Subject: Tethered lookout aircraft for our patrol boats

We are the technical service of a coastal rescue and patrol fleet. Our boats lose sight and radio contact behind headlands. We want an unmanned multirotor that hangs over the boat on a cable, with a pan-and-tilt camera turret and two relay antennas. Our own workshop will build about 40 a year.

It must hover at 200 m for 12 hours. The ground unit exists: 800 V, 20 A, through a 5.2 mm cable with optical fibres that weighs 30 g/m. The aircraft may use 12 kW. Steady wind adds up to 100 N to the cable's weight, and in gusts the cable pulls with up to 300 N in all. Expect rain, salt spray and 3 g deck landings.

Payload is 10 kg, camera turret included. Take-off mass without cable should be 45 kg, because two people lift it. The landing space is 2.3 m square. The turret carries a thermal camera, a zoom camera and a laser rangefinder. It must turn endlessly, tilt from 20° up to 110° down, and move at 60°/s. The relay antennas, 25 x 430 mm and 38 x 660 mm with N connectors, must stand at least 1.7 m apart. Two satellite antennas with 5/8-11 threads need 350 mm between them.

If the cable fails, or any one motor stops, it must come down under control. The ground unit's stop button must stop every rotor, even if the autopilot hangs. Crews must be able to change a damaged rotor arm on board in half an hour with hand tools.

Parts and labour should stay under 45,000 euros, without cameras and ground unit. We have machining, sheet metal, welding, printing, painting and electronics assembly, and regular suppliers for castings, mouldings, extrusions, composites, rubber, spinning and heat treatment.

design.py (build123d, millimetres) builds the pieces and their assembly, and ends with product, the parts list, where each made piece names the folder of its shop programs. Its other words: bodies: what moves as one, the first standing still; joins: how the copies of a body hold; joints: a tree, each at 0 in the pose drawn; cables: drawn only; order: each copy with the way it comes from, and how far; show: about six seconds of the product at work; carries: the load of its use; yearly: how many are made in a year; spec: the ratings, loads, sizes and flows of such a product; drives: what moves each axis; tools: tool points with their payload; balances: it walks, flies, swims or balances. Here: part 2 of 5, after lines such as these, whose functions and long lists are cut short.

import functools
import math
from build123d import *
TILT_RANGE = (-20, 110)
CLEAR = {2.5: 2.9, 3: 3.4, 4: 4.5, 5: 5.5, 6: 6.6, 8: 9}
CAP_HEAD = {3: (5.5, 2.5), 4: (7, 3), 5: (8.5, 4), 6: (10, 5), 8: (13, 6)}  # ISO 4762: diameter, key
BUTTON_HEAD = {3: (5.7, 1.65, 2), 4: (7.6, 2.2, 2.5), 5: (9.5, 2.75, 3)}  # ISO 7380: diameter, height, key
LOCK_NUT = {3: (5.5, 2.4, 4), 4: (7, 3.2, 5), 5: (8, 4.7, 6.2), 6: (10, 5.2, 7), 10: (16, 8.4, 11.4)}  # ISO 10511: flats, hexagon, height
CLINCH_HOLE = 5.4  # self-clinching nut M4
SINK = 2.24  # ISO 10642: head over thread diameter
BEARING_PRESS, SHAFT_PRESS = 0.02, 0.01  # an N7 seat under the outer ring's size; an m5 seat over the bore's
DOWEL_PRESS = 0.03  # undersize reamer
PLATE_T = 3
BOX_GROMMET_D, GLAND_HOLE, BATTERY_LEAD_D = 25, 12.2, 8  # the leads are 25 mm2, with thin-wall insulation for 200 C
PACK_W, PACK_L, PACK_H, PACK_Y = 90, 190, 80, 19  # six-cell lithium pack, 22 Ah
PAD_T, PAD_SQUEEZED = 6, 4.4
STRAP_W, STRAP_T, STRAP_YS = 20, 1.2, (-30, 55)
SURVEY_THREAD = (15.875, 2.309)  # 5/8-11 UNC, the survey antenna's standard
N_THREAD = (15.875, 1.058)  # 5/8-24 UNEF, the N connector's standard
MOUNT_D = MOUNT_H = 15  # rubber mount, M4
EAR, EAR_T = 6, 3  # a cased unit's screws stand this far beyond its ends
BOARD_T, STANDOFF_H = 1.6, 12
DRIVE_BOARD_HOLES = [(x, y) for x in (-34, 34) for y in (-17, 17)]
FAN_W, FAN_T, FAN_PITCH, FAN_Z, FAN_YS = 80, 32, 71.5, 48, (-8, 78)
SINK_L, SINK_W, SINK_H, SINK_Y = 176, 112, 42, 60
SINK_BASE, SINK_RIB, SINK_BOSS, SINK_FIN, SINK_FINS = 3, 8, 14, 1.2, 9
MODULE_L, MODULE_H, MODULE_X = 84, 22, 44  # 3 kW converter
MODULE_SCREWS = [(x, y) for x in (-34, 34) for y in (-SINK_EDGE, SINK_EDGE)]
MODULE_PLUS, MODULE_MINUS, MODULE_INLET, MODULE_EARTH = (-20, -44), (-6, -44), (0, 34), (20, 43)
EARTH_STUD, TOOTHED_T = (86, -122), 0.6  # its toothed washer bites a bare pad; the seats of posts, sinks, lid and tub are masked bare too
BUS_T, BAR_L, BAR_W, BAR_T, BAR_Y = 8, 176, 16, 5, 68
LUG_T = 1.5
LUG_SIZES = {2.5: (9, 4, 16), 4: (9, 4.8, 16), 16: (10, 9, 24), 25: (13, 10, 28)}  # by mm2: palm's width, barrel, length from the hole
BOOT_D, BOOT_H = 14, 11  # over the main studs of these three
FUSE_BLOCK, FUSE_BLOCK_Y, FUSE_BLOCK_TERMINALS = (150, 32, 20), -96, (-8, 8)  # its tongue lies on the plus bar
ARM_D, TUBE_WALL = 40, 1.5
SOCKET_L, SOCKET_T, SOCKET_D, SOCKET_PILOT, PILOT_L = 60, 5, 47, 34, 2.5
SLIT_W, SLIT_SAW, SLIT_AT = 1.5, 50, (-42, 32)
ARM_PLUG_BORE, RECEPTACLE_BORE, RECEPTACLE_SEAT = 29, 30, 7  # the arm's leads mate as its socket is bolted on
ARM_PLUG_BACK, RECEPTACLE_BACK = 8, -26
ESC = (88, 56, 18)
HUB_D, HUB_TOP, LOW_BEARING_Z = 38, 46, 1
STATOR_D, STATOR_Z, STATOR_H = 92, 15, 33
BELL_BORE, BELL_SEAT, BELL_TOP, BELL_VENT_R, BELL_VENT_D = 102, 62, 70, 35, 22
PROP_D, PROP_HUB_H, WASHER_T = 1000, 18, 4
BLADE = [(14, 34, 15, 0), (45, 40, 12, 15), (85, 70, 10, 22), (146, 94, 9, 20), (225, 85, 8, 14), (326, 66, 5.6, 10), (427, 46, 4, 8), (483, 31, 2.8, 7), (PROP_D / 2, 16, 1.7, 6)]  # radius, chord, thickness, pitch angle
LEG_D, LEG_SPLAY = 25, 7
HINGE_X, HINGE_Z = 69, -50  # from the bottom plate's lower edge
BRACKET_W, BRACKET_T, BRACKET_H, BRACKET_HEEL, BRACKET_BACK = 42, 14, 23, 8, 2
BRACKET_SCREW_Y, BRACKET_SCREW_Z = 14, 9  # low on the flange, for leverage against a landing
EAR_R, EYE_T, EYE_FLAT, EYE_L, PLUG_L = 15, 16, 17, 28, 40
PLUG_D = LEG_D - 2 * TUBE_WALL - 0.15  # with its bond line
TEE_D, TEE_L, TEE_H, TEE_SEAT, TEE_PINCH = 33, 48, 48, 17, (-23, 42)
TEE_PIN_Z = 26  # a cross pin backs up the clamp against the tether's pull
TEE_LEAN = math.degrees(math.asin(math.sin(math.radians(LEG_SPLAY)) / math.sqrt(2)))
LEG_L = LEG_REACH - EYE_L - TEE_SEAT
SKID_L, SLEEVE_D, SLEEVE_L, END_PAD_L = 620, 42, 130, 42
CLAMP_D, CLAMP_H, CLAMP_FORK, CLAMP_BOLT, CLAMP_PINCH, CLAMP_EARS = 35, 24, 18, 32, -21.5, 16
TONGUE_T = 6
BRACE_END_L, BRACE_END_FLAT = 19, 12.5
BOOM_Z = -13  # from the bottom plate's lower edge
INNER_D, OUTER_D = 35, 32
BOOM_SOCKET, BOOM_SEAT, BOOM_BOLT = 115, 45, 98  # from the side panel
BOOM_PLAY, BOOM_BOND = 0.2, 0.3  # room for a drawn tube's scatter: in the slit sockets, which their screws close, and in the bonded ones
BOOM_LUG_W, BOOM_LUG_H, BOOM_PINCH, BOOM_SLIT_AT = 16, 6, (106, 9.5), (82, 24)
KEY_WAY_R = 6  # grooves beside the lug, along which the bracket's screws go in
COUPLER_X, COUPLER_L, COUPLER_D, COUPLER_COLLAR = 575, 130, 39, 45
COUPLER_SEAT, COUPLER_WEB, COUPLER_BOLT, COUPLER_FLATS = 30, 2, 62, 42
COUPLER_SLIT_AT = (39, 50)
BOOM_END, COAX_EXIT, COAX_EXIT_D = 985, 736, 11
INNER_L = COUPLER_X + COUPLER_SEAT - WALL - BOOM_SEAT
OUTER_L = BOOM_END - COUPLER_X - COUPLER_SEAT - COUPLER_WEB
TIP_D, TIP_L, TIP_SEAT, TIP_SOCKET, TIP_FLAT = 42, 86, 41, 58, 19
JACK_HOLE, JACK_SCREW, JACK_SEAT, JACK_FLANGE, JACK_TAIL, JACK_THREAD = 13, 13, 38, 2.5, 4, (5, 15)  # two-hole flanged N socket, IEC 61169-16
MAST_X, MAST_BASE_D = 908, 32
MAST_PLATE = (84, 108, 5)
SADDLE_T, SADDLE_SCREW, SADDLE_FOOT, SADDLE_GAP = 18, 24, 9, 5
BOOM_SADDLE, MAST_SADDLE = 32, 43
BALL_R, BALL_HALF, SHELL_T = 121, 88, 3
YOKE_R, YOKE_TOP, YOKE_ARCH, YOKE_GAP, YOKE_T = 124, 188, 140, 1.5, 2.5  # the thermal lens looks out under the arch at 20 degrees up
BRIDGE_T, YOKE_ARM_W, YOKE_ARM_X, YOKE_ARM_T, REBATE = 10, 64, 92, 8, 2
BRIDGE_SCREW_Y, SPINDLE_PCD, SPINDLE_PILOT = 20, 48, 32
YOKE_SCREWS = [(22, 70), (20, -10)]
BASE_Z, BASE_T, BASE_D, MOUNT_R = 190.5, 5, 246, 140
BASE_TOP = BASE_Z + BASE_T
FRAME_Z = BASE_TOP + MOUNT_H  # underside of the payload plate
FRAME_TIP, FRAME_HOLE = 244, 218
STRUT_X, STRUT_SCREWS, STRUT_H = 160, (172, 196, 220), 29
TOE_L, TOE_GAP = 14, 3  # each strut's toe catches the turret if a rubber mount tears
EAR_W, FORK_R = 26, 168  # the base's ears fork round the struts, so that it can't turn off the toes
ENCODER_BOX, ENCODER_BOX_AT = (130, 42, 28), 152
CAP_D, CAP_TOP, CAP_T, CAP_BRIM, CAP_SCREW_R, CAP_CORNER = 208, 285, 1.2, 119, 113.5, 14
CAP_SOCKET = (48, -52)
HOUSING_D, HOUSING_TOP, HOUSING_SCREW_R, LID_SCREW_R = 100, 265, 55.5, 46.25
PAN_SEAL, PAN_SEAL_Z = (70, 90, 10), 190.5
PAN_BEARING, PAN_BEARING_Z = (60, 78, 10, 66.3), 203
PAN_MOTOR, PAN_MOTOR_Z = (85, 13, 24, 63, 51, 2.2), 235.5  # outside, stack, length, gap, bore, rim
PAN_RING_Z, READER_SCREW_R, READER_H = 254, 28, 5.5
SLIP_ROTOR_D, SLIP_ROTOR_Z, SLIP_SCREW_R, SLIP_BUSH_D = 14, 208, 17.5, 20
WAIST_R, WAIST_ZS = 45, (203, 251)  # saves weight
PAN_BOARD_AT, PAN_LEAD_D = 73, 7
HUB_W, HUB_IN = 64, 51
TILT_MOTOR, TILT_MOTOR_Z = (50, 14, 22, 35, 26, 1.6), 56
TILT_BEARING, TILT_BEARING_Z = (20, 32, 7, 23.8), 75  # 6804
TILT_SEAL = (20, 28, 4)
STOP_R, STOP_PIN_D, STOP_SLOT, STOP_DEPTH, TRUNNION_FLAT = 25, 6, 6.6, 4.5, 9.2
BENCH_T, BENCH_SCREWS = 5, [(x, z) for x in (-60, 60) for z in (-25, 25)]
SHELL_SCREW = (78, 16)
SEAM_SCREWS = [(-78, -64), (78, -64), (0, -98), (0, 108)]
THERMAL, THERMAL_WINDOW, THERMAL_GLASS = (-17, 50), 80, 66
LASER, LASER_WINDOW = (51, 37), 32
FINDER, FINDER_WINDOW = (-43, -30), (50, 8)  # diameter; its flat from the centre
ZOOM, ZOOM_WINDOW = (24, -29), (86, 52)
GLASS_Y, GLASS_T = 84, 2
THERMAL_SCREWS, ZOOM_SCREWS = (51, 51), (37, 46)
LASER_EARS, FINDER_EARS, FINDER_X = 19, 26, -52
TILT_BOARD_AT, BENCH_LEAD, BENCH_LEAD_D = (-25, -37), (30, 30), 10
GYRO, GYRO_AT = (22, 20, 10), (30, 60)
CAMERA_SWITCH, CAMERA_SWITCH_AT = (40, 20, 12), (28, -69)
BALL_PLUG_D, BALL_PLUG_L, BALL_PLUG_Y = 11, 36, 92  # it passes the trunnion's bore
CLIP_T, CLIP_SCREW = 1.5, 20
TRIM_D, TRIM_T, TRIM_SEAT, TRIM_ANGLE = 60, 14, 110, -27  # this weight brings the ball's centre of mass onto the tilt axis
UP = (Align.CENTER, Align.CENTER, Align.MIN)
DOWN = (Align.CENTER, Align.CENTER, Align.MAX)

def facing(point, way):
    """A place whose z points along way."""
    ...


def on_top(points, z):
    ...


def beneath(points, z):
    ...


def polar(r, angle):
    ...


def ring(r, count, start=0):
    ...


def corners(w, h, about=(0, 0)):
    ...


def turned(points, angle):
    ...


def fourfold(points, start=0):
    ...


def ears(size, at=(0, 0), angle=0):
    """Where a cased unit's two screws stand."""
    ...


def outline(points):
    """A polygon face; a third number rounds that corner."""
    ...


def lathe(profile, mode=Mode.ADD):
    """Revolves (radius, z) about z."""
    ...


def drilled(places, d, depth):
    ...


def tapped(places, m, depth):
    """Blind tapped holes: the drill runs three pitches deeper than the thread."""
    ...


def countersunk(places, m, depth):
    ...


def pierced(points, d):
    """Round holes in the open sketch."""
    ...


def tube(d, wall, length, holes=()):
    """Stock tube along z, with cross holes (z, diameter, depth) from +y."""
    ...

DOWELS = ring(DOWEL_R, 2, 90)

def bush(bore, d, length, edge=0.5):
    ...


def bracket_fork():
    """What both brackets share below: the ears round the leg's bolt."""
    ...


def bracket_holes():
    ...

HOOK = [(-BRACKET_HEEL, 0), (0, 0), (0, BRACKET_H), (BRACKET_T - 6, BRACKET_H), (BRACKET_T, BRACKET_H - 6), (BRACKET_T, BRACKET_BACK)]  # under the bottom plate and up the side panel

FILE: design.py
def make_boom_bracket():
    top, under, nose = BOOM_Z + BRACKET_W / 2, BOOM_Z - BRACKET_W / 2, HINGE_X + EAR_R + 7
    with BuildPart() as part:
        back = [(30, BRACKET_BACK, 8), (36, top), (nose - BOOM_LUG_H, top, 8), (nose, top + BOOM_LUG_H)]
        side = HOOK + back + [(nose, under), (HINGE_X + EAR_R, under, 6.5), *bracket_fork(), (HINGE_X - EAR_R, under, 10), (20, under, 20), (-BRACKET_HEEL, -27)]
        extrude(Plane.XZ * outline(side), BRACKET_W / 2, both=True)
        with BuildSketch(Plane.YZ.offset(nose)):
            with Locations((0, BOOM_Z)):
                RectangleRounded(BRACKET_W, BRACKET_W, 15)
                Rectangle(BOOM_LUG_W, BRACKET_W / 2 + BOOM_LUG_H, align=(Align.CENTER, Align.MIN))
        extrude(amount=BOOM_SOCKET - nose)
        with BuildSketch(Plane.YZ.offset(BRACKET_T)):
            with Locations(*[(s * (BOOM_LUG_W + BRACKET_W) / 2, BRACKET_SCREW_Z - KEY_WAY_R) for s in (-1, 1)]):
                RectangleRounded(BRACKET_W, BRACKET_W, KEY_WAY_R, align=(Align.CENTER, Align.MIN))
        extrude(amount=BOOM_SOCKET, mode=Mode.SUBTRACT)
        mouth = [facing((BOOM_SOCKET, 0, BOOM_Z), (1, 0, 0))]
        drilled(mouth, INNER_D + BOOM_PLAY, BOOM_SOCKET - BOOM_SEAT)
        drilled(mouth, 20, BOOM_SOCKET + BRACKET_HEEL)  # for the antenna's cable
        with BuildSketch(Plane.XZ):  # the slitting saw's path
            with Locations((BOOM_SLIT_AT[0] + BOOM_SOCKET / 2, BOOM_SLIT_AT[1])):
                SlotCenterToCenter(BOOM_SOCKET, SLIT_SAW)
        extrude(amount=SLIT_W / 2, both=True, mode=Mode.SUBTRACT)
        pinch = lambda y: [facing((BOOM_PINCH[0], y, BOOM_PINCH[1]), (0, 1, 0))]
        drilled(pinch(BOOM_LUG_W), 7.5, BOOM_LUG_W / 2)
        drilled(pinch(BOOM_LUG_W / 2), CLEAR[4], BOOM_LUG_W / 2)
        drilled(pinch(0), 4, BOOM_LUG_W)  # tapped M4
        drilled([facing((BOOM_BOLT, BRACKET_W / 2, BOOM_Z), (0, 1, 0))], 5.1, BRACKET_W)
        bracket_holes()
    return part.part


def plug(shoulder, length):
    """The hollow spigot that is bonded into a leg or brace tube, from its shoulder down."""
    end = -shoulder - length
    return [(0, -shoulder - 4), (8, -shoulder - 4), (8, end), (PLUG_D / 2 - 1, end), (PLUG_D / 2, end + 1), (PLUG_D / 2, -shoulder), (LEG_D / 2, -shoulder)]


EYE_PROFILE = plug(EYE_L, PLUG_L) + [(LEG_D / 2, LEG_D / 2, LEG_D / 2 - 1), (0, LEG_D / 2)]


def make_leg_eye():
    with BuildPart() as part:
        lathe(EYE_PROFILE)
        with Locations(*[(0, s * (EYE_T + LEG_D) / 2, -EYE_FLAT) for s in (-1, 1)]):
            Box(2 * LEG_D, LEG_D, 2 * LEG_D, align=UP, mode=Mode.SUBTRACT)
        drilled([facing((0, EYE_T / 2, 0), (0, 1, 0))], 6.1, EYE_T)
    return part.part


BRACE_END_PROFILE = plug(BRACE_END_L, 30) + [(LEG_D / 2, -15), (9, -13), (9, 7), (8, 8), (0, 8)]


def make_brace_end():
    with BuildPart() as part:
        lathe(BRACE_END_PROFILE)
        with Locations(*[(0, s * (TONGUE_T + LEG_D) / 2, -BRACE_END_FLAT) for s in (-1, 1)]):
            Box(2 * LEG_D, LEG_D, 2 * LEG_D, align=UP, mode=Mode.SUBTRACT)
        drilled([facing((0, TONGUE_T / 2, 0), (0, 1, 0))], 5.1, TONGUE_T)
    return part.part


def make_leg():
    return tube(LEG_D, TUBE_WALL, LEG_L, [(TEE_PIN_Z - TEE_SEAT, 4, LEG_D)])


def make_skid():
    return tube(LEG_D, TUBE_WALL, SKID_L)


def make_brace():
    return tube(LEG_D, TUBE_WALL, BRACE_L)


SLEEVE_WALL = (SLEEVE_D - LEG_D + 1) / 2  # stretched onto the skid


def make_skid_sleeve():
    return tube(SLEEVE_D, SLEEVE_WALL, SLEEVE_L)


def make_end_pad():
    return tube(SLEEVE_D, SLEEVE_WALL, END_PAD_L)


def make_leg_clamp(slit=SLIT_W):
    """A slit collar with a fork for a strut or the brace at +x."""
    with BuildPart() as part:
        with BuildSketch() as plan:
            Circle(CLAMP_D / 2)
            Rectangle(CLAMP_BOLT + 9, CLAMP_FORK, align=(Align.MIN, Align.CENTER))
            Rectangle(6 - CLAMP_PINCH, CLAMP_EARS, align=(Align.MAX, Align.CENTER))
            fillet([v for v in plan.vertices() if abs(math.hypot(v.X, v.Y) - CLAMP_D / 2) < 0.01], 3.25)
            Circle(LEG_D / 2 + 0.025, mode=Mode.SUBTRACT)
            with Locations((CLAMP_BOLT + 3, 0)):
                SlotOverall(30, TONGUE_T + 0.2, mode=Mode.SUBTRACT)
            if slit:
                Rectangle(CLAMP_D, slit, align=(Align.MAX, Align.CENTER), mode=Mode.SUBTRACT)
        extrude(amount=CLAMP_H / 2, both=True)
        drilled([facing((CLAMP_BOLT, CLAMP_FORK / 2, 0), (0, 1, 0))], 5.1, CLAMP_FORK)
        drilled([facing((CLAMP_PINCH, CLAMP_EARS / 2, 0), (0, 1, 0))], CLEAR[4], CLAMP_EARS / 2)
        drilled([facing((CLAMP_PINCH, 0, 0), (0, 1, 0))], 4, CLAMP_EARS / 2)  # tapped M4
    return part.part


def make_skid_tee():
    """The skid runs along x; the leg leans toward the skid's middle at +x."""
    lean = Rot(0, TEE_LEAN, 0)
    with BuildPart() as part:
        Cylinder(TEE_D / 2 + 0.5, TEE_L, rotation=(0, 90, 0))
        with Locations(lean):
            Cylinder(TEE_D / 2, TEE_H, align=UP)
        with Locations(lean * Pos(0, 0, TEE_H)):
            Cylinder(TEE_D / 2 + 2, 12, align=DOWN)
            Box(6 - TEE_PINCH[0], 14, 12, align=(Align.MAX, Align.CENTER, Align.MAX))
            Cylinder(LEG_D / 2 + 0.1, TEE_H - TEE_SEAT, align=DOWN, mode=Mode.SUBTRACT)
            Box(TEE_D, 2, 24, align=(Align.MAX, Align.CENTER, Align.MAX), mode=Mode.SUBTRACT)
        drilled([lean * facing((TEE_PINCH[0], 7, TEE_PINCH[1]), (0, 1, 0))], CLEAR[4], 14)
        drilled([lean * facing((0, TEE_D / 2, TEE_PIN_Z), (0, 1, 0))], 4.2, TEE_D)
        Cylinder(LEG_D / 2 + 0.15, TEE_L, rotation=(0, 90, 0), mode=Mode.SUBTRACT)
    return part.part


# ================================================================ booms
INNER_HOLE, OUTER_HOLE = BOOM_BOLT - BOOM_SEAT, COUPLER_BOLT - COUPLER_SEAT - COUPLER_WEB
COAX_HOLE = COAX_EXIT - (BOOM_END - OUTER_L)


def make_inner_boom():
    return tube(INNER_D, TUBE_WALL, INNER_L, [(INNER_HOLE, 5.2, INNER_D)])


def make_outer_boom():
    return tube(OUTER_D, TUBE_WALL, OUTER_L, [(OUTER_HOLE, 5.2, OUTER_D), (COAX_HOLE, COAX_EXIT_D, 8)])


def coupler_profile():
    r, collar, inner, outer = COUPLER_D / 2, COUPLER_COLLAR / 2, (INNER_D + BOOM_BOND) / 2, (OUTER_D + BOOM_PLAY) / 2
    return [(inner + 0.5, 0), (r - 0.5, 0), (r, 0.5), (r, COUPLER_BOLT - 11), (collar, COUPLER_BOLT - 8), (collar, COUPLER_BOLT + 8), (r, COUPLER_BOLT + 11), (r, COUPLER_L - 1), (r - 1, COUPLER_L),
            (outer + 0.5, COUPLER_L), (outer, COUPLER_L - 0.5), (outer, COUPLER_SEAT + COUPLER_WEB), (14, COUPLER_SEAT + COUPLER_WEB), (14, COUPLER_SEAT), (inner, COUPLER_SEAT), (inner, 0.5)]


def make_boom_coupler():
    with BuildPart() as part:
        lathe(coupler_profile())
        with Locations(*[(0, s * (COUPLER_FLATS / 2 + 5), COUPLER_BOLT) for s in (-1, 1)]):
            Box(COUPLER_COLLAR, 10, 24, mode=Mode.SUBTRACT)  # seats for the bolt and its nut
        drilled([facing((0, COUPLER_FLATS / 2, COUPLER_BOLT), (0, 1, 0))], 5.1, COUPLER_FLATS)
        with BuildSketch(Plane.XZ):  # slit on both sides, so that the bolt pinches the outer boom
            with Locations(*[(s * COUPLER_SLIT_AT[0], COUPLER_SLIT_AT[1] + COUPLER_L / 2) for s in (-1, 1)]):
                SlotCenterToCenter(COUPLER_L, SLIT_SAW, rotation=90)
        extrude(amount=SLIT_W / 2, both=True, mode=Mode.SUBTRACT)
    return part.part


TIP_BORE_R = (OUTER_D + BOOM_BOND) / 2
TIP_PROFILE = [(TIP_BORE_R + 0.5, 0), (TIP_D / 2 - 1, 0), (TIP_D / 2, 1), (TIP_D / 2, TIP_L - 2), (TIP_D / 2 - 2, TIP_L), (0, TIP_L), (0, TIP_L - 6), (12, TIP_L - 6), (12, TIP_SEAT), (TIP_BORE_R, TIP_SEAT), (TIP_BORE_R, 0.5)]


def make_boom_tip():
    with BuildPart() as part:
        lathe(TIP_PROFILE)
        with Locations((0, TIP_FLAT + 5, TIP_SOCKET)):
            Box(TIP_D, 10, JACK_SEAT, mode=Mode.SUBTRACT)
        drilled([facing((0, TIP_FLAT, TIP_SOCKET), (0, 1, 0))], JACK_HOLE, TIP_FLAT)
        drilled([facing((0, TIP_FLAT, TIP_SOCKET + s * JACK_SCREW), (0, 1, 0)) for s in (-1, 1)], 3, TIP_FLAT)  # tapped M3
    return part.part


MAST_SCREWS = corners(2 * BOOM_SADDLE, 2 * SADDLE_SCREW) + corners(2 * SADDLE_SCREW, 2 * MAST_SADDLE)


def make_antenna_plate():
    with BuildPart() as part:
        with BuildSketch():
            RectangleRounded(*MAST_PLATE[:2], 16)
            pierced(MAST_SCREWS, 5)  # tapped M5
        extrude(amount=MAST_PLATE[2])
    return part.part


def make_saddle():
    """Draws a 32 mm tube, which runs along z, against the antenna plate at -y."""
    r, foot = OUTER_D / 2, SADDLE_GAP - OUTER_D / 2
    with BuildPart() as part:
        o, w = r + 3, SADDLE_SCREW + 6
        back = [(w, foot), (w, SADDLE_FOOT, 2), (o, SADDLE_FOOT), (o, o + 1.5, 7), (-o, o + 1.5, 7), (-o, SADDLE_FOOT), (-w, SADDLE_FOOT, 2), (-w, foot)]
        extrude(outline(back + [(-r - 0.03, foot), (-r - 0.03, r, r), (r + 0.03, r, r), (r + 0.03, foot)]), SADDLE_T / 2, both=True)
        drilled([facing((x, SADDLE_FOOT, 0), (0, 1, 0)) for x in (-SADDLE_SCREW, SADDLE_SCREW)], CLEAR[5], SADDLE_FOOT - foot)
    return part.part


# ================================================================ payload frame and turret
MOUNTS = ring(MOUNT_R, 4)
ENCODER_BOX_SCREWS = ears(ENCODER_BOX, polar(ENCODER_BOX_AT, 225), 135)
CAP_SCREWS, HOUSING_SCREWS, LID_SCREWS = ring(CAP_SCREW_R, 6, 15), ring(HOUSING_SCREW_R, 6), ring(LID_SCREW_R, 4, 45)
PAN_BOARD_POSTS = [(x, y + PAN_BOARD_AT) for x, y in DRIVE_BOARD_HOLES]
TILT_BOARD_POSTS = [(y + TILT_BOARD_AT[0], x + TILT_BOARD_AT[1]) for x, y in DRIVE_BOARD_HOLES]
SPINDLE_SCREWS, READER_SCREWS, SLIP_SCREWS = ring(SPINDLE_PCD / 2, 6, 30), ring(READER_SCREW_R, 3, 30), ring(SLIP_SCREW_R, 3, 90)
PAN_LEADS = (polar(37, 110), polar(READER_SCREW_R, 80))  # motor, encoder


def make_payload_plate():
    with BuildPart() as part:
        with BuildSketch():
            add(outline(fourfold([(FRAME_TIP, -11, 4), (FRAME_TIP, 11, 4)])))
            pierced([(0, 0)], FRAME_HOLE)
            pierced(MOUNTS, CLEAR[4])
            pierced(fourfold([(x, 0) for x in STRUT_SCREWS]), CLEAR[3])
            pierced(ENCODER_BOX_SCREWS, 3)  # tapped M3
        extrude(amount=PLATE_T)
    return part.part


def make_payload_strut():
    """x runs outward, y up from the plate's underside."""
    x, y = STRUT_BOLT
    toe = BASE_Z - FRAME_Z - TOE_GAP
    with BuildPart() as part:
        with BuildSketch():
            add(outline([(0, 0), (x + 7.5, 0, 2), (x + 7.5, y - 7.5, 7), (x - 9, y - 7.5, 6), (x - 24, -17, 10), (0, -STRUT_H, 10), (-TOE_L, -STRUT_H, 2), (-TOE_L, toe, 1), (0, toe, 2)]))
            pierced([STRUT_BOLT], 5.1)
        extrude(amount=TONGUE_T / 2, both=True)
        tapped([facing((u - STRUT_X, 0, 0), (0, 1, 0)) for u in STRUT_SCREWS], 3, 10.5)
    return part.part


def make_turret_base():
    with BuildPart() as part:
        with BuildSketch():
            Circle(BASE_D / 2)
            for angle in (0, 90):
                RectangleRounded(2 * FORK_R, EAR_W, 4, rotation=angle)
            with PolarLocations(FORK_R, 4):
                RectangleRounded(2 * (FORK_R - STRUT_X + TOE_GAP + 2), TONGUE_T + 2 * TOE_GAP, 2, mode=Mode.SUBTRACT)
            pierced([(0, 0)], HOUSING_D + 0.2)
            pierced(MOUNTS, CLEAR[4])
            pierced(HOUSING_SCREWS, 4)  # tapped M4
            pierced(CAP_SCREWS + PAN_BOARD_POSTS, 3)  # tapped M3
        extrude(amount=BASE_T)
    return part.part


CAP_H, CAP_BEND = CAP_TOP - BASE_TOP, 3


def make_turret_cap():
    """Drawn as it is spun, with the crown's inside at z = 0 and the brim up; it is turned over about x."""
    r, t, brim = CAP_D / 2, CAP_T, CAP_H - CAP_T
    with BuildPart() as part:
        lathe([(0, -t), (r, -t, CAP_CORNER + t), (r, brim - t, CAP_BEND), (CAP_BRIM, brim - t), (CAP_BRIM, brim), (r - t, brim, CAP_BEND + t), (r - t, 0, CAP_CORNER), (0, 0)])
        drilled(on_top([(x, -y) for x, y in CAP_SCREWS], brim), CLEAR[3], t)
        drilled(on_top([(CAP_SOCKET[0], -CAP_SOCKET[1])], 0), 16.2, t)
    return part.part


PAN_CLIP_Z = PAN_BEARING_Z + 2 * PAN_BEARING[2]


def housing_profile():
    r, seal, seat, stator, low = HOUSING_D / 2, PAN_SEAL[1] / 2, (PAN_BEARING[1] - BEARING_PRESS) / 2, PAN_MOTOR[0] / 2 + 0.025, BASE_Z - 0.5
    return [(seal + 0.6, low), (r - 0.5, low), (r, low + 0.5), (r, BASE_TOP), (r + 11, BASE_TOP), (r + 11, BASE_TOP + 5), (r, BASE_TOP + 5),
            (r, WAIST_ZS[0]), (WAIST_R, WAIST_ZS[0]), (WAIST_R, WAIST_ZS[1]), (r, WAIST_ZS[1]), (r, HOUSING_TOP - 0.5), (r - 0.5, HOUSING_TOP), (stator + 0.5, HOUSING_TOP),
            (stator, HOUSING_TOP - 0.5), (stator, PAN_MOTOR_Z), (stator - 1.2, PAN_MOTOR_Z), (stator - 1.2, PAN_CLIP_Z + 6), (seat + 0.5, PAN_CLIP_Z + 6), (seat, PAN_CLIP_Z + 5.5),
            (seat, PAN_CLIP_Z + 2.65), (40.5, PAN_CLIP_Z + 2.65), (40.5, PAN_CLIP_Z), (seat, PAN_CLIP_Z),  # DIN 472 groove
            (seat, PAN_BEARING_Z), (37, PAN_BEARING_Z), (37, PAN_SEAL_Z + PAN_SEAL[2]), (seal, PAN_SEAL_Z + PAN_SEAL[2]), (seal, low + 0.6)]


def make_pan_housing():
    with BuildPart() as part:
        lathe(housing_profile())
        drilled(on_top(HOUSING_SCREWS, BASE_TOP + 5), CLEAR[4], 5)
        tapped(on_top(LID_SCREWS, HOUSING_TOP), 3, 8.5)
    return part.part


def spindle_profile():
    pilot, seat, rotor, top = SPINDLE_PILOT / 2 - 0.02, PAN_BEARING[0] / 2 + SHAFT_PRESS, PAN_MOTOR[4] / 2 - 0.015, PAN_RING_Z + 6
    return [(13, YOKE_TOP - 2), (pilot - 0.5, YOKE_TOP - 2), (pilot, YOKE_TOP - 1.5), (pilot, YOKE_TOP), (PAN_SEAL[0] / 2, YOKE_TOP), (PAN_SEAL[0] / 2, PAN_BEARING_Z - 3), (PAN_SEAL[0] / 2 - 1, PAN_BEARING_Z - 1),
            (seat + 2, PAN_BEARING_Z - 1), (seat + 2, PAN_BEARING_Z), (seat, PAN_BEARING_Z), (seat, PAN_CLIP_Z), (28.5, PAN_CLIP_Z), (28.5, PAN_CLIP_Z + 2.15), (seat, PAN_CLIP_Z + 2.15),  # DIN 471 groove
            (seat, PAN_MOTOR_Z - 3), (seat - 1, PAN_MOTOR_Z - 2), (rotor, PAN_MOTOR_Z - 2), (rotor, PAN_RING_Z - 0.5), (rotor - 0.5, PAN_RING_Z), (19.98, PAN_RING_Z), (19.98, top - 0.5), (19.48, top), (13, top),
            (13, SLIP_ROTOR_Z + 12), (SLIP_BUSH_D / 2, SLIP_ROTOR_Z + 12), (SLIP_BUSH_D / 2, SLIP_ROTOR_Z), (13, SLIP_ROTOR_Z)]


def make_pan_spindle():
    with BuildPart() as part:
        lathe(spindle_profile())
        tapped(beneath(SPINDLE_SCREWS, YOKE_TOP), 4, 11.5)
    return part.part


def make_pan_lid():
    with BuildPart() as part:
        with BuildSketch():
            Circle(HOUSING_D / 2 + 1)
            pierced([(0, 0)], 22.4)
            pierced(LID_SCREWS + READER_SCREWS, CLEAR[3])
            pierced(SLIP_SCREWS, 3)  # tapped M3
            pierced(PAN_LEADS, PAN_LEAD_D)
        extrude(amount=PLATE_T)
    return part.part


def make_yoke_bridge():
    """Its top is z = 0; a channel leads the ball's cable out to the arm."""
    end = YOKE_ARM_X + REBATE
    with BuildPart() as part:
        Box(2 * end, YOKE_ARM_W, BRIDGE_T, align=DOWN)
        Box(2 * end, 8.5, 8, align=DOWN, mode=Mode.SUBTRACT)
        drilled([Pos(0, 0, 0)], SPINDLE_PILOT, BRIDGE_T)
        countersunk(beneath(SPINDLE_SCREWS, -BRIDGE_T), 4, BRIDGE_T)
        tapped([facing((s * end, y, -BRIDGE_T / 2), (s, 0, 0)) for s in (-1, 1) for y in (-BRIDGE_SCREW_Y, BRIDGE_SCREW_Y)], 4, 11.5)
    return part.part


def make_yoke_arm():
    """z runs outward along the tilt axis from the inner face, y up."""
    w = YOKE_ARM_W / 2
    with BuildPart() as part:
        with BuildSketch():
            add(outline([(-w, YOKE_TOP), (-w, -w, w), (w, -w, w), (w, YOKE_TOP)]))
            with Locations((0, YOKE_TOP)):
                SlotOverall(18, 8.5, rotation=90, mode=Mode.SUBTRACT)
            with Locations((0, 74)):
                SlotOverall(72, 28, rotation=90, mode=Mode.SUBTRACT)
            pierced([(0, 0)], TILT_BEARING[0] + 0.04)
            pierced([(0, STOP_R)], STOP_PIN_D - DOWEL_PRESS)
            pierced([(s * BRIDGE_SCREW_Y, YOKE_TOP - BRIDGE_T / 2) for s in (-1, 1)], CLEAR[4])
            pierced([(s * x, y) for x, y in YOKE_SCREWS for s in (-1, 1)] + [(CLIP_SCREW, BALL_PLUG_Y)], 3)  # tapped M3
        extrude(amount=YOKE_ARM_T)
        with Locations((0, YOKE_TOP - BRIDGE_T / 2)):
            Box(YOKE_ARM_W, BRIDGE_T, REBATE, align=UP, mode=Mode.SUBTRACT)
        drilled([facing((0, -w, YOKE_ARM_T / 2), (0, -1, 0))], 4, w)  # tapped M4 for the set screw
    return part.part


def ball(r, half):
    """A sphere with two flat sides across x."""
    edge = math.sqrt(r * r - half * half)
    arc = Edge.make_three_point_arc((-half, edge), (0, r), (half, edge))
    sides = Wire.make_polygon([(half, edge), (half, 0), (-half, 0), (-half, edge)], close=False)
    return Solid.revolve(Face(Wire([arc, *sides.edges()])), 360, Axis.X)


def yoke_body(inset):
    """The yoke's skin, or the room inside it: a barrel with a round bottom, arched over the ball."""
    r, cheek, arch = YOKE_R - inset, BALL_HALF + YOKE_GAP + 0.8 * inset, YOKE_ARCH + inset
    with BuildPart() as part:
        lathe([(0, -r), (r, -r, r), (r, YOKE_TOP + inset), (0, YOKE_TOP + inset)])
        extrude(Plane.XZ * outline([(-cheek, -2 * r), (cheek, -2 * r), (cheek, arch, 35 + inset), (-cheek, arch, 35 + inset)]), 2 * r, both=True, mode=Mode.SUBTRACT)
    return part.part


def make_yoke_shell():
    """The front half; the rear one is the same piece."""
    seat = YOKE_ARM_X + YOKE_ARM_T
    skin, room = yoke_body(0), yoke_body(YOKE_T)
    screws = lambda x: [facing((s * x, -y, z), (s, 0, 0)) for y, z in YOKE_SCREWS for s in (-1, 1)]
    with BuildPart() as hollow:
        add(room)
        drilled(screws(YOKE_R), 11, YOKE_R - seat)  # leaves the screws' bosses
    with BuildPart() as part:
        add(skin)
        add(hollow.part, mode=Mode.SUBTRACT)
        Cylinder(STOP_R + 5, 2 * YOKE_ARM_X, rotation=(0, 90, 0), mode=Mode.SUBTRACT)
        drilled(screws(YOKE_R), 6.4, YOKE_R - seat - 4)
        drilled(screws(seat + 4), CLEAR[3], 4)
        split(bisect_by=Plane.XZ.offset(0.15))
    return part.part


def make_tilt_hub():
    """z runs outward along the tilt axis from the ball's centre, y up."""
    w, stack_end, seal_z = HUB_W / 2, TILT_MOTOR_Z + TILT_MOTOR[1], TILT_BEARING_Z + TILT_BEARING[2]
    with BuildPart() as part:
        with BuildSketch(Plane.XY.offset(HUB_IN)):
            RectangleRounded(HUB_W, HUB_W, 3)
        extrude(amount=BALL_HALF - HUB_IN)
        for d, to in ((TILT_MOTOR[0] + 0.05, stack_end), (48.4, TILT_BEARING_Z), (TILT_BEARING[1] - BEARING_PRESS, seal_z), (TILT_SEAL[1], seal_z + TILT_SEAL[2]), (23, BALL_HALF)):
            drilled(beneath([(0, 0)], HUB_IN), d, to - HUB_IN)
        with BuildSketch(Plane.XY.offset(BALL_HALF)):  # the stop pin's groove ends a little beyond the range
            with BuildLine(mode=Mode.PRIVATE) as path:
                CenterArc((0, 0), STOP_R, 88 - TILT_RANGE[1], TILT_RANGE[1] - TILT_RANGE[0] + 4)
            SlotArc(path.line.edge(), STOP_SLOT)
        extrude(amount=-STOP_DEPTH, mode=Mode.SUBTRACT)
        tapped([facing((s * w, y, z), (s, 0, 0)) for s in (-1, 1) for z, y in BENCH_SCREWS[2:] + [SHELL_SCREW]], 3, 9)
    return part.part


TILT_CLIP_Z = YOKE_ARM_X + YOKE_ARM_T


def trunnion_profile(stock=0):
    """With stock on the radius of the seat, which is ground for the bearing and the seal's lip. A DIN 471 groove at the outer end."""
    seat = (TILT_BEARING[0] + SHAFT_PRESS) / 2 + stock
    return [(7, HUB_IN + 1), (12.485, HUB_IN + 1), (12.985, HUB_IN + 1.5), (12.985, TILT_BEARING_Z - 1), (11.5, TILT_BEARING_Z - 1), (11.5, TILT_BEARING_Z), (seat, TILT_BEARING_Z),
            (seat, TILT_CLIP_Z), (9.5, TILT_CLIP_Z), (9.5, TILT_CLIP_Z + 1.3), (seat, TILT_CLIP_Z + 1.3), (seat, TILT_CLIP_Z + 3), (9.4, TILT_CLIP_Z + 4), (7.5, TILT_CLIP_Z + 4), (6.5, TILT_CLIP_Z + 3), (6.5, HUB_IN + 1.5)]


def make_trunnion():
    with BuildPart() as part:
        lathe(trunnion_profile())
        with Locations((0, -TRUNNION_FLAT - 2, YOKE_ARM_X + YOKE_ARM_T / 2)):
            Box(20, 4, 5, mode=Mode.SUBTRACT)  # flat for the set screw
    return part.part


CAMERA_SCREWS = corners(*THERMAL_SCREWS, THERMAL) + corners(*ZOOM_SCREWS, ZOOM)

LASER_SCREWS = [(LASER[0], LASER[1] + s * LASER_EARS) for s in (-1, 1)] + [(FINDER_X, FINDER[1] + s * FINDER_EARS) for s in (-1, 1)]
SENSOR_SCREWS = ears(GYRO, GYRO_AT, 90) + ears(CAMERA_SWITCH, CAMERA_SWITCH_AT)


def make_optical_bench():
    """y is up, and z looks forward."""
    with BuildPart() as part:
        with BuildSketch():
            add(outline([(-70, -62, 10), (-48, -82, 10), (48, -82, 10), (70, -62, 10), (70, 62, 10), (30, 90, 10), (-46, 90, 10), (-70, 62, 10)]))
            pierced([THERMAL], 60.5)
            pierced([ZOOM], 44.5)
            pierced([BENCH_LEAD], BENCH_LEAD_D)
            pierced(CAMERA_SCREWS, CLEAR[3])
            pierced(LASER_SCREWS + SENSOR_SCREWS + TILT_BOARD_POSTS, 3)  # tapped M3
        extrude(amount=BENCH_T)
        countersunk(on_top(BENCH_SCREWS, BENCH_T), 3, BENCH_T)
    return part.part


def window(kind, grow):
    """A window's outline about its own centre: thermal, laser, finder or zoom."""
    with BuildSketch() as shape:
        Circle({"thermal": THERMAL_WINDOW, "laser": LASER_WINDOW, "finder": FINDER_WINDOW[0], "zoom": ZOOM_WINDOW[0]}[kind] / 2 + grow)
        if kind == "finder":
            with Locations((FINDER_WINDOW[1] + grow, 0)):
                Rectangle(60, 60, align=(Align.MIN, Align.CENTER), mode=Mode.SUBTRACT)
        if kind == "zoom":
            Rectangle(100, ZOOM_WINDOW[1] + 2 * grow, mode=Mode.INTERSECT)
        if kind in ("finder", "zoom"):
            fillet(shape.vertices(), 4 + grow)
    return shape.sketch


WINDOWS = {"thermal": (THERMAL, THERMAL_GLASS), "laser": (LASER, GLASS_Y), "finder": (FINDER, GLASS_Y), "zoom": (ZOOM, GLASS_Y)}


TRIM = Rot(TRIM_ANGLE, 0, 0) * facing((0, TRIM_SEAT, 0), (0, -1, 0))  # z points at the ball's centre
TRIM_SCREWS = ring(10, 2)
BALL_INSERTS = [facing((x, 0, z), (0, -1, 0)) for x, z in SEAM_SCREWS] + [TRIM * place for place in on_top(TRIM_SCREWS, 0)]


def ball_shell(side):
    """The front (-1) or rear (1) half, with its screw bosses."""
    plane = lambda y: Plane.XZ.offset(-side * y)
    look = lambda points, y: [facing((x, side * y, z), (0, side, 0)) for x, z in points]
    to_hubs = [(s * SHELL_SCREW[0], SHELL_SCREW[1]) for s in (-1, 1)]
    with BuildPart() as room:
        add(ball(BALL_R - SHELL_T, BALL_HALF - SHELL_T))
        drilled(look(to_hubs, BALL_R), 11, BALL_R - HUB_W / 2)
        drilled(look(SEAM_SCREWS, BALL_R), 11, BALL_R + 1)
        if side < 0:
            for kind, (at, y) in WINDOWS.items():
                extrude(plane(y - 1) * Pos(*at) * window(kind, 3.5), 60, mode=Mode.SUBTRACT)
        else:
            drilled([TRIM], 34, BALL_R - TRIM_SEAT)  # leaves the trim weight's seat
    with BuildPart() as part:
        add(ball(BALL_R, BALL_HALF))
        add(room.part, mode=Mode.SUBTRACT)
        split(bisect_by=Plane.XZ, keep=Keep.TOP if side < 0 else Keep.BOTTOM)
        with Locations(*[(s * (BALL_HALF - SHELL_T / 2), 0, 0) for s in (-1, 1)]):
            Box(SHELL_T + 0.4, HUB_W + 0.4, HUB_W + 0.4, mode=Mode.SUBTRACT)
        drilled(look(to_hubs, BALL_R), 6.4, BALL_R - HUB_W / 2 - 4)
        drilled(look(to_hubs, HUB_W / 2 + 4), CLEAR[3], 4)
        if side < 0:
            drilled(look(SEAM_SCREWS, BALL_R), 6.4, BALL_R - 5)
            drilled(look(SEAM_SCREWS, 5), CLEAR[3], 5)
            for kind, (at, y) in WINDOWS.items():
                extrude(plane(y) * Pos(*at) * window(kind, 0), 60, mode=Mode.SUBTRACT)
                extrude(plane(y - 1) * Pos(*at) * window(kind, 1.9), GLASS_T + 1, mode=Mode.SUBTRACT)  # the glass is bonded in from behind
        else:
            drilled(BALL_INSERTS, 4, 8)  # for heat-set inserts
    return part.part


def make_ball_front():
    return ball_shell(-1)


def make_ball_rear():
    return ball_shell(1)


TRIM_PROFILE = [(0, 0), (TRIM_D / 2 - 0.5, 0), (TRIM_D / 2, 0.5), (TRIM_D / 2, TRIM_T - 0.5), (TRIM_D / 2 - 0.5, TRIM_T), (0, TRIM_T)]


def make_trim_weight():
    with BuildPart() as part:
        lathe(TRIM_PROFILE)
        drilled(on_top(TRIM_SCREWS, TRIM_T), CLEAR[3], TRIM_T)
    return part.part


# ================================================================ standard parts
def shank(m, length, start=0):
    lathe([(0, start), (m / 2, start), (m / 2, 0.12 * m - length), (0.38 * m, -length), (0, -length)])


def hexagon(flats, z, height):
    return Solid.extrude(Pos(0, 0, z) * outline(ring(flats / math.sqrt(3), 6)), (0, 0, height))


@functools.cache
def cap_screw(m, length):
    d, key = CAP_HEAD[m]
    with BuildPart() as part:
        shank(m, length)
        lathe([(0, 0), (d / 2, 0), (d / 2, 0.9 * m), (0.45 * d, m), (0, m)])
        add(hexagon(key, 0.45 * m, m), mode=Mode.SUBTRACT)
    return part.part


@functools.cache
def button_screw(m, length):
    d, high, key = BUTTON_HEAD[m]
    with BuildPart() as part:
        shank(m, length)
        lathe([(0, 0), (d / 2, 0), (d / 2, 0.15 * high), (0.42 * d, 0.6 * high), (0.62 * key, high), (0, high)])
        add(hexagon(key, 0.3 * high, high), mode=Mode.SUBTRACT)
    return part.part


@functools.cache
def sunk_screw(m, length):
    with BuildPart() as part:
        shank(m, length)
        Cone(m / 2, SINK * m / 2, (SINK - 1) * m / 2, align=DOWN)
        add(hexagon(BUTTON_HEAD[m][2], -0.44 * m, m), mode=Mode.SUBTRACT)
    return part.part


def set_screw(m, length):
    with BuildPart() as part:
        shank(m, length)
        add(hexagon(m / 2, -m, m), mode=Mode.SUBTRACT)
    return part.part


@functools.cache
def lock_nut(m):
    flats, hexagon_h, high = LOCK_NUT[m]
    with BuildPart() as part:
        add(hexagon(flats, 0, hexagon_h))
        Cone(0.48 * flats, 0.44 * flats, high, align=UP)
        Cylinder(m / 2, high, align=UP, mode=Mode.SUBTRACT)
    return part.part


def revolved(profile):
    with BuildPart() as part:
        lathe(profile)
    return part.part


def sleeve(bore, d, length, z=0):
    return revolved([(r, h + z) for r, h in bush(bore, d, length, min(0.3, (d - bore) / 8))])


def dowel(d, length):
    return revolved([(0, 0), (0.4 * d, 0), (d / 2, 0.1 * d), (d / 2, length - 0.1 * d), (0.4 * d, length), (0, length)])


def clinch_nut():
    return revolved([(2, -0.9), (CLINCH_HOLE / 2, -0.9), (CLINCH_HOLE / 2, 0), (3.95, 0), (3.95, 2), (2, 2)])


def standoff():
    """M3, 5.5 across flats, with a 6 mm stud."""
    with BuildPart() as part:
        lathe([(0, 0), (2.8, 0), (3.245, 0.44), (3.245, STANDOFF_H - 0.44), (2.8, STANDOFF_H), (0, STANDOFF_H)])
        with BuildSketch():
            RegularPolygon(2.75, 6, major_radius=False, rotation=30)
        extrude(amount=STANDOFF_H, mode=Mode.INTERSECT)
        drilled([Pos(0, 0, STANDOFF_H)], 3, 6)
        lathe([(0, 0), (1.175, 0), (1.175, -0.75), (1.5, -0.75), (1.5, -5.7), (1.2, -6), (0, -6)])
    return part.part


def grommet(hole, bore, d, panel):
    r, lip, edge = hole / 2, d / 2, min(0.8, (d - hole) / 5)
    return revolved([(bore / 2, 2, 0.4), (lip, 2, edge), (lip, 0, edge), (r, 0), (r, -panel), (lip, -panel, edge), (lip, -panel - 2, edge), (bore / 2, -panel - 2, 0.4)])


def skinned_grommet(hole, bore, d, panel):
    """Its skin is slit for two battery leads, and keeps the rain out."""
    with BuildPart() as part:
        add(grommet(hole, bore, d, panel))
        with BuildSketch(Plane.XY.offset(-panel / 2)):
            Circle(bore / 2 + 0.5)
            SlotCenterToCenter(BATTERY_LEAD_D, BATTERY_LEAD_D, mode=Mode.SUBTRACT)
        extrude(amount=0.4, both=True)
    return part.part


def boom_grommet():
    """It bends to the outer boom's wall; z runs along the boom, y through the hole."""
    r, way_out = OUTER_D / 2, [facing((0, OUTER_D, 0), (0, 1, 0))]
    with BuildPart() as part:
        with Locations(*way_out):
            Cylinder(COAX_EXIT_D / 2 + 2, OUTER_D, align=DOWN)
        Cylinder(r + 1.5, OUTER_D, mode=Mode.INTERSECT)
        Cylinder(r - TUBE_WALL - 1.5, OUTER_D, mode=Mode.SUBTRACT)
        with Locations((0, 0, -r)):
            add(tube(OUTER_D, TUBE_WALL, OUTER_D, [(r, COAX_EXIT_D, 8)]), mode=Mode.SUBTRACT)
        drilled(way_out, COAX_EXIT_D - 3, OUTER_D)
    return part.part


def bung(d, length, bore=0):
    """Rubber, as large as it is before it is pushed in."""
    return revolved([(bore / 2, 0), (d / 2 - 1, 0), (d / 2, 1.5), (d / 2, length), (bore / 2, length)])


def spring_pin(d, length):
    """ISO 8752, as it sits in its hole."""
    with BuildPart() as part:
        with Locations((0, 0, -length / 2)):
            Cylinder(d / 2, length)
            chamfer(part.edges().filter_by(GeomType.CIRCLE), 0.75, 0.4)
            Cylinder(0.3 * d, length, mode=Mode.SUBTRACT)
        with Locations((0, -d / 2, -length / 2)):
            Box(0.12 * d, d, length, mode=Mode.SUBTRACT)
    return part.part


def gland():
    with BuildPart() as part:
        lathe([(0, -8), (6, -8), (6, 5.5), (8.4, 5.5), (8.4, 17), (6, 22), (0, 22)])
        add(hexagon(15, 0, 3.5))
        drilled([Pos(0, 0, 22)], 7.2, 30)
    return part.part


def thin_nut(m, flats, high):
    with BuildPart() as part:
        add(hexagon(flats, 0, high))
        Cylinder(m / 2, high, align=UP, mode=Mode.SUBTRACT)
    return part.part


def rubber_mount():
    # its two tapped steel plates and the rubber between them are drawn as one
    r = MOUNT_D / 2
    return revolved([(2, 0), (r, 0), (r, 1.5), (r - 1, MOUNT_H / 2), (r, MOUNT_H - 1.5), (r, MOUNT_H), (2, MOUNT_H), (2, MOUNT_H - 4), (0, MOUNT_H - 4), (0, 4), (2, 4)])


def circlip(groove, t, back, lug, gap):
    """DIN 471, sprung into its groove; with back and lug negative, DIN 472."""
    r = groove / 2
    with BuildPart() as part:
        with BuildSketch():
            Circle(max(r, r + lug))
            Circle(min(r, r + lug), mode=Mode.SUBTRACT)
            Rectangle(3.2 * gap, 2 * r + 20, align=(Align.CENTER, Align.MAX), mode=Mode.INTERSECT)
            add(Face(Wire.make_circle(max(r, r + 0.85 * back)), [Wire.make_circle(min(r, r + 0.85 * back))]))
            Rectangle(gap, 2 * r + 20, align=(Align.CENTER, Align.MAX), mode=Mode.SUBTRACT)
            pierced([(s * 1.05 * gap, -math.sqrt((r + lug / 2) ** 2 - (1.05 * gap) ** 2)) for s in (-1, 1)], 0.35 * abs(lug))
        extrude(amount=t)
    return part.part


def spiral_ring(groove, t, wall):
    """Two turns of flat wire without lugs, wound into a shaft's groove; with wall negative, into a bore's."""
    r = groove / 2
    with BuildPart() as part:
        with BuildSketch():
            Circle(max(r, r + wall))
            Circle(min(r, r + wall), mode=Mode.SUBTRACT)
        extrude(amount=t)
        with Locations((-4, -r, 0), (4, -r, t)):
            Box(4, 3 * abs(wall), t, mode=Mode.SUBTRACT)  # the wire's ends
    return part.part


def toothed_washer():
    with BuildPart() as part:
        with BuildSketch():
            Circle(5)
            Circle(2.65, mode=Mode.SUBTRACT)
            with PolarLocations(5, 11):
                Rectangle(2.4, 0.6, mode=Mode.SUBTRACT)
        extrude(amount=TOOTHED_T)
    return part.part


def p_clip():
    """Its foot lies on z = 0; the loop runs round y."""
    r = BALL_PLUG_D / 2 + CLIP_T
    with BuildPart() as part:
        with BuildSketch(Plane.XZ):
            Rectangle(CLIP_SCREW + 5, CLIP_T, align=(Align.MIN, Align.MIN))
            with Locations((0, r)):
                Circle(r)
                Circle(BALL_PLUG_D / 2, mode=Mode.SUBTRACT)
        extrude(amount=5, both=True)
        drilled([Pos(CLIP_SCREW, 0, CLIP_T)], CLEAR[3], CLIP_T)
    return part.part


def inner_ring(size):
    return sleeve(size[0], size[3], size[2])


def outer_ring(size):
    """With its balls and both seals, which lie a little below the ring's faces."""
    _, d, wide, inner = size
    r, rim = inner / 2 + 0.3, (d - inner + size[0]) / 2
    return revolved([(r, 0.3), (rim, 0.3), (rim, 0), (d / 2 - 0.3, 0), (d / 2, 0.3), (d / 2, wide - 0.3), (d / 2 - 0.3, wide), (rim, wide), (rim, wide - 0.3), (r, wide - 0.3)])


def lip_seal(size):
    r, o, wide = size[0] / 2, size[1] / 2 + 0.1, size[2]  # its rubber jacket is oversize
    t = (o - r) / 5
    return revolved([(r + t, 0), (o - 0.3, 0), (o, 0.3), (o, wide - 0.3), (o - 0.3, wide), (o - t, wide), (o - t, t), (r + 2 * t, t), (r + 1.5 * t, 0.8 * wide), (r, 0.7 * wide), (r, 0.6 * wide)])


def tube_plug(d):
    """Its three ribs are larger than the tube's bore, and fold back in it."""
    rib = d / 2 - TUBE_WALL + 0.25
    core = rib - 1.4
    ribs = [point for z in (-3, -6, -9) for point in ((core, z), (rib, z), (rib, z - 0.4), (core, z - 1))]
    return revolved([(0, 4), (d / 2, 4, 2.5), (d / 2, 0), (core, 0), *ribs, (core, -13), (core - 1.4, -13), (core - 1.4, 2.6), (0, 2.6)])


# ================================================================ bought units
def rotor_stator():
    """36 wound teeth on a yoke with a spoked carrier."""
    with BuildPart() as part:
        with BuildSketch():
            Circle(STATOR_D / 2)
            Circle(HUB_D / 2, mode=Mode.SUBTRACT)
            pierced(ring(26, 8), 10)
            with PolarLocations(STATOR_D / 2, 36):
                Rectangle(3, 1.6, mode=Mode.SUBTRACT)
        extrude(amount=STATOR_H)
        Cone(HUB_D / 2 + 0.4, HUB_D / 2, 0.4, align=UP, mode=Mode.SUBTRACT)
        lathe([(33, -6, 2.5), (44, -6, 2.5), (44, STATOR_H + 6, 2.5), (33, STATOR_H + 6, 2.5)])
    return part.part


def magnet_ring():
    """A steel ring lined with 42 magnets."""
    with BuildPart() as part:
        with BuildSketch():
            Circle(BELL_BORE / 2 - 0.04)
            Circle(STATOR_D / 2 + 0.5, mode=Mode.SUBTRACT)
            with PolarLocations(STATOR_D / 2 + 0.5, 42):
                Rectangle(5, 1, mode=Mode.SUBTRACT)
        extrude(amount=-STATOR_H - 4)
        chamfer(part.edges().filter_by(GeomType.CIRCLE).group_by(SortBy.RADIUS)[-1], 0.4)
    return part.part


def blade_section(radius, chord, thick, angle):
    stations = (0, 0.04, 0.15, 0.35, 0.6, 0.85, 1)
    fullness = (0, 0.55, 0.9, 1, 0.75, 0.36, 0.08)
    camber = 0.14 * chord * min(angle, 10) / 10
    point = lambda u, f, s: Vector(radius, *turned([((0.36 - u) * chord, camber * (u * (1 - u) - 0.2) + s * f * thick / 2)], angle)[0])
    top, under = ([point(u, f, s) for u, f in zip(stations, fullness)] for s in (1, -1))
    return Wire([Edge.make_spline(top[::-1] + under[1:], parameters=list(range(13))), Edge.make_line(under[-1], top[-1])])


@functools.cache
def propeller(anticlockwise):
    blade = Solid.make_loft([blade_section(*row) for row in BLADE])
    with BuildPart() as part:
        Cylinder(24, PROP_HUB_H)
        with PolarLocations(0, 2):
            add(blade)
        drilled([Pos(0, 0, PROP_HUB_H / 2)], 10.1, PROP_HUB_H)
        drilled(on_top(DOWELS, PROP_HUB_H / 2), 4.1, PROP_HUB_H)
        if not anticlockwise:
            mirror(about=Plane.XZ, mode=Mode.REPLACE)
    return part.part


SOCKET_UP = 6  # how far a unit's plugs stand over its lid


def plugs(size, count):
    """Where a cased unit's plugs stand: in a row on its lid."""
    return [(size[0] * ((k + 0.5) / count - 0.5), 0, size[2] + SOCKET_UP) for k in range(count)]


def cased(size, count, fins=0, ear_t=EAR_T):
    """A unit in a case, with two screw ears and keyed plugs."""
    with BuildPart() as part:
        with BuildSketch():
            RectangleRounded(size[0], size[1], 3)
        extrude(amount=size[2])
        with BuildSketch():
            SlotCenterToCenter(size[0] + 2 * EAR, 10)
            pierced(ears(size), CLEAR[3])
        extrude(amount=ear_t)
        if fins:
            with Locations((0, 0, size[2])):
                with GridLocations(0, size[1] / (fins + 1), 1, fins):
                    Box(size[0], size[1] / (2 * fins + 2), 4, align=DOWN, mode=Mode.SUBTRACT)
        if count:
            with Locations(*plugs(size, count)):
                Cylinder(4.5, SOCKET_UP + 4, align=DOWN)
    return part.part


def switchgear(size, count, fins=0):
    """A cased unit with two main studs; a boot covers each with its lug and nut."""
    with BuildPart() as part:
        add(cased(size, count, fins))
        with Locations(*on_top(ring(size[0] / 3, 2), size[2] + BOOT_H)):
            Cylinder(BOOT_D / 2, BOOT_H + 4, align=DOWN)
    return part.part


def fuse_block():
    """A screw terminal for each of its nine branches; the tongue reaches along y onto the plus bar."""
    reach = -BAR_Y - FUSE_BLOCK_Y
    with BuildPart() as part:
        add(cased(FUSE_BLOCK, 9))
        with BuildSketch(Plane.XY.offset(BAR_T)):
            RectangleRounded(34, reach + BAR_W / 2, 2, align=(Align.CENTER, Align.MIN))
            pierced([(x, reach) for x in FUSE_BLOCK_TERMINALS], CLEAR[5])
        extrude(amount=LUG_T)
    return part.part


def speed_controller():
    """Keyed sockets for the supply and the CAN lead stand on its inner edge."""
    with BuildPart() as part:
        add(cased(ESC, 0, 8))
        with Locations((0, -ESC[1] / 2, 2)):
            Box(48, 2 * SOCKET_UP, 11, align=UP)
    return part.part


def arm_plug():
    """z as in the arm's socket, on whose pilot its flange lies."""
    r, rim, face = ARM_PLUG_BORE / 2 - 0.05, SOCKET_PILOT / 2 - 0.25, -PILOT_L - 2
    return revolved([(0, -16), (11.5, -16), (12.5, -15), (12.5, face), (rim, face), (rim, -PILOT_L), (r, -PILOT_L), (r, ARM_PLUG_BACK - 1), (r - 1, ARM_PLUG_BACK), (0, ARM_PLUG_BACK)])


def arm_receptacle():
    """z as in the arm's socket; its contacts click in from behind, once their leads are threaded."""
    r, rim, face = RECEPTACLE_BORE / 2 - 0.05, SOCKET_PILOT / 2 - 0.25, 2 - RECEPTACLE_SEAT
    return revolved([(0, RECEPTACLE_BACK), (r - 1, RECEPTACLE_BACK), (r, RECEPTACLE_BACK + 1), (r, -RECEPTACLE_SEAT), (rim, -RECEPTACLE_SEAT), (rim, face), (13.4, face), (12.6, face - 0.8), (12.6, -16.2), (0, -16.2)])


def converter_module():
    with BuildPart() as part:
        Box(MODULE_L, SINK_W, 4, align=UP)
        Box(MODULE_L, SINK_W - 2 * SINK_RIB, MODULE_H, align=UP)
        drilled(on_top(MODULE_SCREWS, 4), CLEAR[3], 4)
        with Locations(*on_top([MODULE_PLUS, MODULE_MINUS, MODULE_INLET, MODULE_EARTH], MODULE_H)):
            Box(11, 8, 6, align=UP)  # terminals
    return part.part


def terminal_cap():
    """Over a converter's 800 V terminal; the leads pass through its ends."""
    with BuildPart() as part:
        Box(14, 11, 8, align=UP)
        Box(11.2, 8.2, 6.1, align=UP, mode=Mode.SUBTRACT)
        with Locations((0, 0, 3)):
            Cylinder(2.1, 16, rotation=(0, 90, 0), mode=Mode.SUBTRACT)
    return part.part


def fan():
    with BuildPart() as part:
        with BuildSketch():
            RectangleRounded(FAN_W, FAN_W, 4)
            Circle(FAN_W / 2 - 2, mode=Mode.SUBTRACT)
            Circle(17)
            pierced(corners(FAN_PITCH, FAN_PITCH), 4)
        extrude(amount=FAN_T)
        with PolarLocations(27, 3):
            Box(24, 3, 3, align=UP)
        with PolarLocations(26, 7):
            with Locations((0, 0, 14)):
                Box(20, 22, 1.2, rotation=(40, 0, 0))
    return part.part


def battery():
    with BuildPart() as part:
        Box(PACK_W, PACK_L, PACK_H, align=UP)
        fillet(part.edges().filter_by(Axis.Y), 4)
    return part.part


def battery_strap():
    """Round both packs and through their tray; z runs along the packs, y up from the tray."""
    top = PAD_SQUEEZED + PACK_H
    band = lambda t: outline([(-PACK_W - t, -PLATE_T - t), (PACK_W + t, -PLATE_T - t), (PACK_W + t, top + t, 4 + t), (-PACK_W - t, top + t, 4 + t)])
    with BuildPart() as part:
        extrude(Face(band(STRAP_T).outer_wire(), [band(0).outer_wire()]), STRAP_W / 2, both=True)
    return part.part


def lug(mm2):
    """A ring terminal; its barrel points along x."""
    wide, barrel, length = LUG_SIZES[mm2]
    with BuildPart() as part:
        with BuildSketch():
            with Locations((4, 0)):
                SlotCenterToCenter(8, wide)
            Circle(2.65, mode=Mode.SUBTRACT)
        extrude(amount=LUG_T)
        with Locations(((length + wide) / 2, 0, barrel / 2 + 0.1)):
            Cylinder(barrel / 2, length - wide, rotation=(0, 90, 0))
    return part.part


def lamp():
    return revolved([(0, -14), (6, -14), (6, 0), (7.5, 0), (7.5, 3, 2.5), (0, 3)])


def gnss_base():
    return revolved([(SURVEY_THREAD[0] / 2, 0), (15, 0), (20, 4), (49, 11), (50, 12), (50, 16), (40, 22), (0, 22), (0, 20), (SURVEY_THREAD[0] / 2, 20)])


def gnss_dome():
    return revolved([(0, 22), (39, 22), (35, 44, 19), (0, 48)])


STUB_STUD = 11


def stub_antenna():
    return revolved([(0, -STUB_STUD), (3, -STUB_STUD), (3, 0), (5.5, 0), (5.5, 10), (4, 12), (4, 62, 3), (0, 62)])


SLIM_FOOT, SLIM_TOP = 26, 455
MAST_FOOT, MAST_NECK, MAST_TOP = -60, 70, 602  # from the boom's axis


JACK_SCREWS = ring(JACK_SCREW, 2)


def antenna_jack():
    r, (start, end) = N_THREAD[0] / 2, JACK_THREAD
    with BuildPart() as part:
        with BuildSketch():
            RectangleRounded(JACK_SEAT - 3, 17, 6)
            pierced(JACK_SCREWS, CLEAR[3])
        extrude(amount=JACK_FLANGE)
        lathe([(0, -JACK_TAIL), (JACK_HOLE / 2 - 0.15, -JACK_TAIL), (JACK_HOLE / 2 - 0.15, 0), (7, 0), (7, start), (r, start), (r, end), (0, end)])
    return part.part


def slim_antenna_foot():
    """An N plug, whose coupling nut screws onto the socket."""
    r, (start, end) = N_THREAD[0] / 2, JACK_THREAD
    return revolved([(0, end), (r, end), (r, start + 1), (10.5, start + 1), (10.5, 17), (9, 18), (9, 20), (11.5, 21), (11.5, SLIM_FOOT), (0, SLIM_FOOT)])


def radome(d, z0, z1, cap):
    r = d / 2
    return revolved([(0, z0), (r, z0), (r, z1 - cap), (r + 1.5, z1 - cap), (r + 1.5, z1, 6), (0, z1)])


def mast_foot():
    r = MAST_BASE_D / 2
    return revolved([(0, MAST_FOOT - 62), (5, MAST_FOOT - 62), (8, MAST_FOOT - 34), (11, MAST_FOOT - 32), (11, MAST_FOOT - 6), (r, MAST_FOOT), (r, MAST_NECK - 10), (r + 4, MAST_NECK - 8), (r + 4, MAST_NECK), (0, MAST_NECK)])


def wound_stator(size):
    d, stack, length, gap, _, rim = size
    end, o, i = (length - stack) / 2, d / 2 - rim, gap / 2 + 1.3
    with BuildPart() as part:
        lathe([(gap / 2, 0), (i, 0), (i, -end, 1.5), (o, -end, 1.5), (o, 0), (d / 2 - 0.3, 0), (d / 2, 0.3), (d / 2, stack - 0.3), (d / 2 - 0.3, stack), (o, stack), (o, stack + end, 1.5), (i, stack + end, 1.5), (i, stack), (gap / 2, stack)])
        with PolarLocations(gap / 2, 18):
            Box(2.4, 1.2, stack, align=UP, mode=Mode.SUBTRACT)
    return part.part


def magnet_rotor(size):
    _, stack, _, gap, bore, _ = size
    with BuildPart() as part:
        with BuildSketch(Plane.XY.offset(-2)):
            Circle(gap / 2 - 0.6)
            Circle(bore / 2, mode=Mode.SUBTRACT)
            with PolarLocations(gap / 2 - 0.6, 20):
                Rectangle(4, 0.6, mode=Mode.SUBTRACT)
        extrude(amount=stack + 4)
        chamfer(part.edges().filter_by(GeomType.CIRCLE).group_by(SortBy.RADIUS)[0], 0.3)
    return part.part


def pan_reader():
    with BuildPart() as part:
        with BuildSketch():
            Circle(32)
            Circle(22, mode=Mode.SUBTRACT)
            pierced(READER_SCREWS, 3)
        extrude(amount=-READER_H)
        with Locations(PAN_LEADS[1]):
            Cylinder(PAN_LEAD_D / 2 - 0.3, PLATE_T + 0.5, align=UP)  # its socket
    return part.part


SLIP_ROTOR_TOP = SLIP_ROTOR_Z + 14 - HOUSING_TOP - PLATE_T


def slip_ring_case():
    with BuildPart() as part:
        lathe([(0, SLIP_ROTOR_TOP + 0.2), (11, SLIP_ROTOR_TOP + 0.2), (11, 0), (22, 0), (22, 2.5), (8, 2.5), (8, 8), (0, 8)])
        drilled(on_top(SLIP_SCREWS, 2.5), CLEAR[3], 2.5)
    return part.part


def slip_ring_rotor():
    return revolved([(0, SLIP_ROTOR_TOP - 14), (SLIP_ROTOR_D / 2, SLIP_ROTOR_TOP - 14), (SLIP_ROTOR_D / 2, SLIP_ROTOR_TOP), (0, SLIP_ROTOR_TOP)])


THERMAL_BODY, ZOOM_BODY = (60, 60, 72), (46, 56, 92)
LASER_BODY, FINDER_BODY = (26, 24, 42), (30, 38, 42)


def camera(body, barrel, reach, screws):
    """Its face lies on z = 0, the body behind it, the lens ahead."""
    with BuildPart() as part:
        Box(*body, align=DOWN)
        fillet(part.edges().filter_by(Axis.Z), 3)
        lathe([(0, 0), (barrel / 2, 0), (barrel / 2, reach), (barrel / 2 - 3, reach), (barrel / 2 - 3, reach - 5), (0, reach - 2)])
        drilled(on_top(corners(*screws), 0), 3, 7)
    return part.part
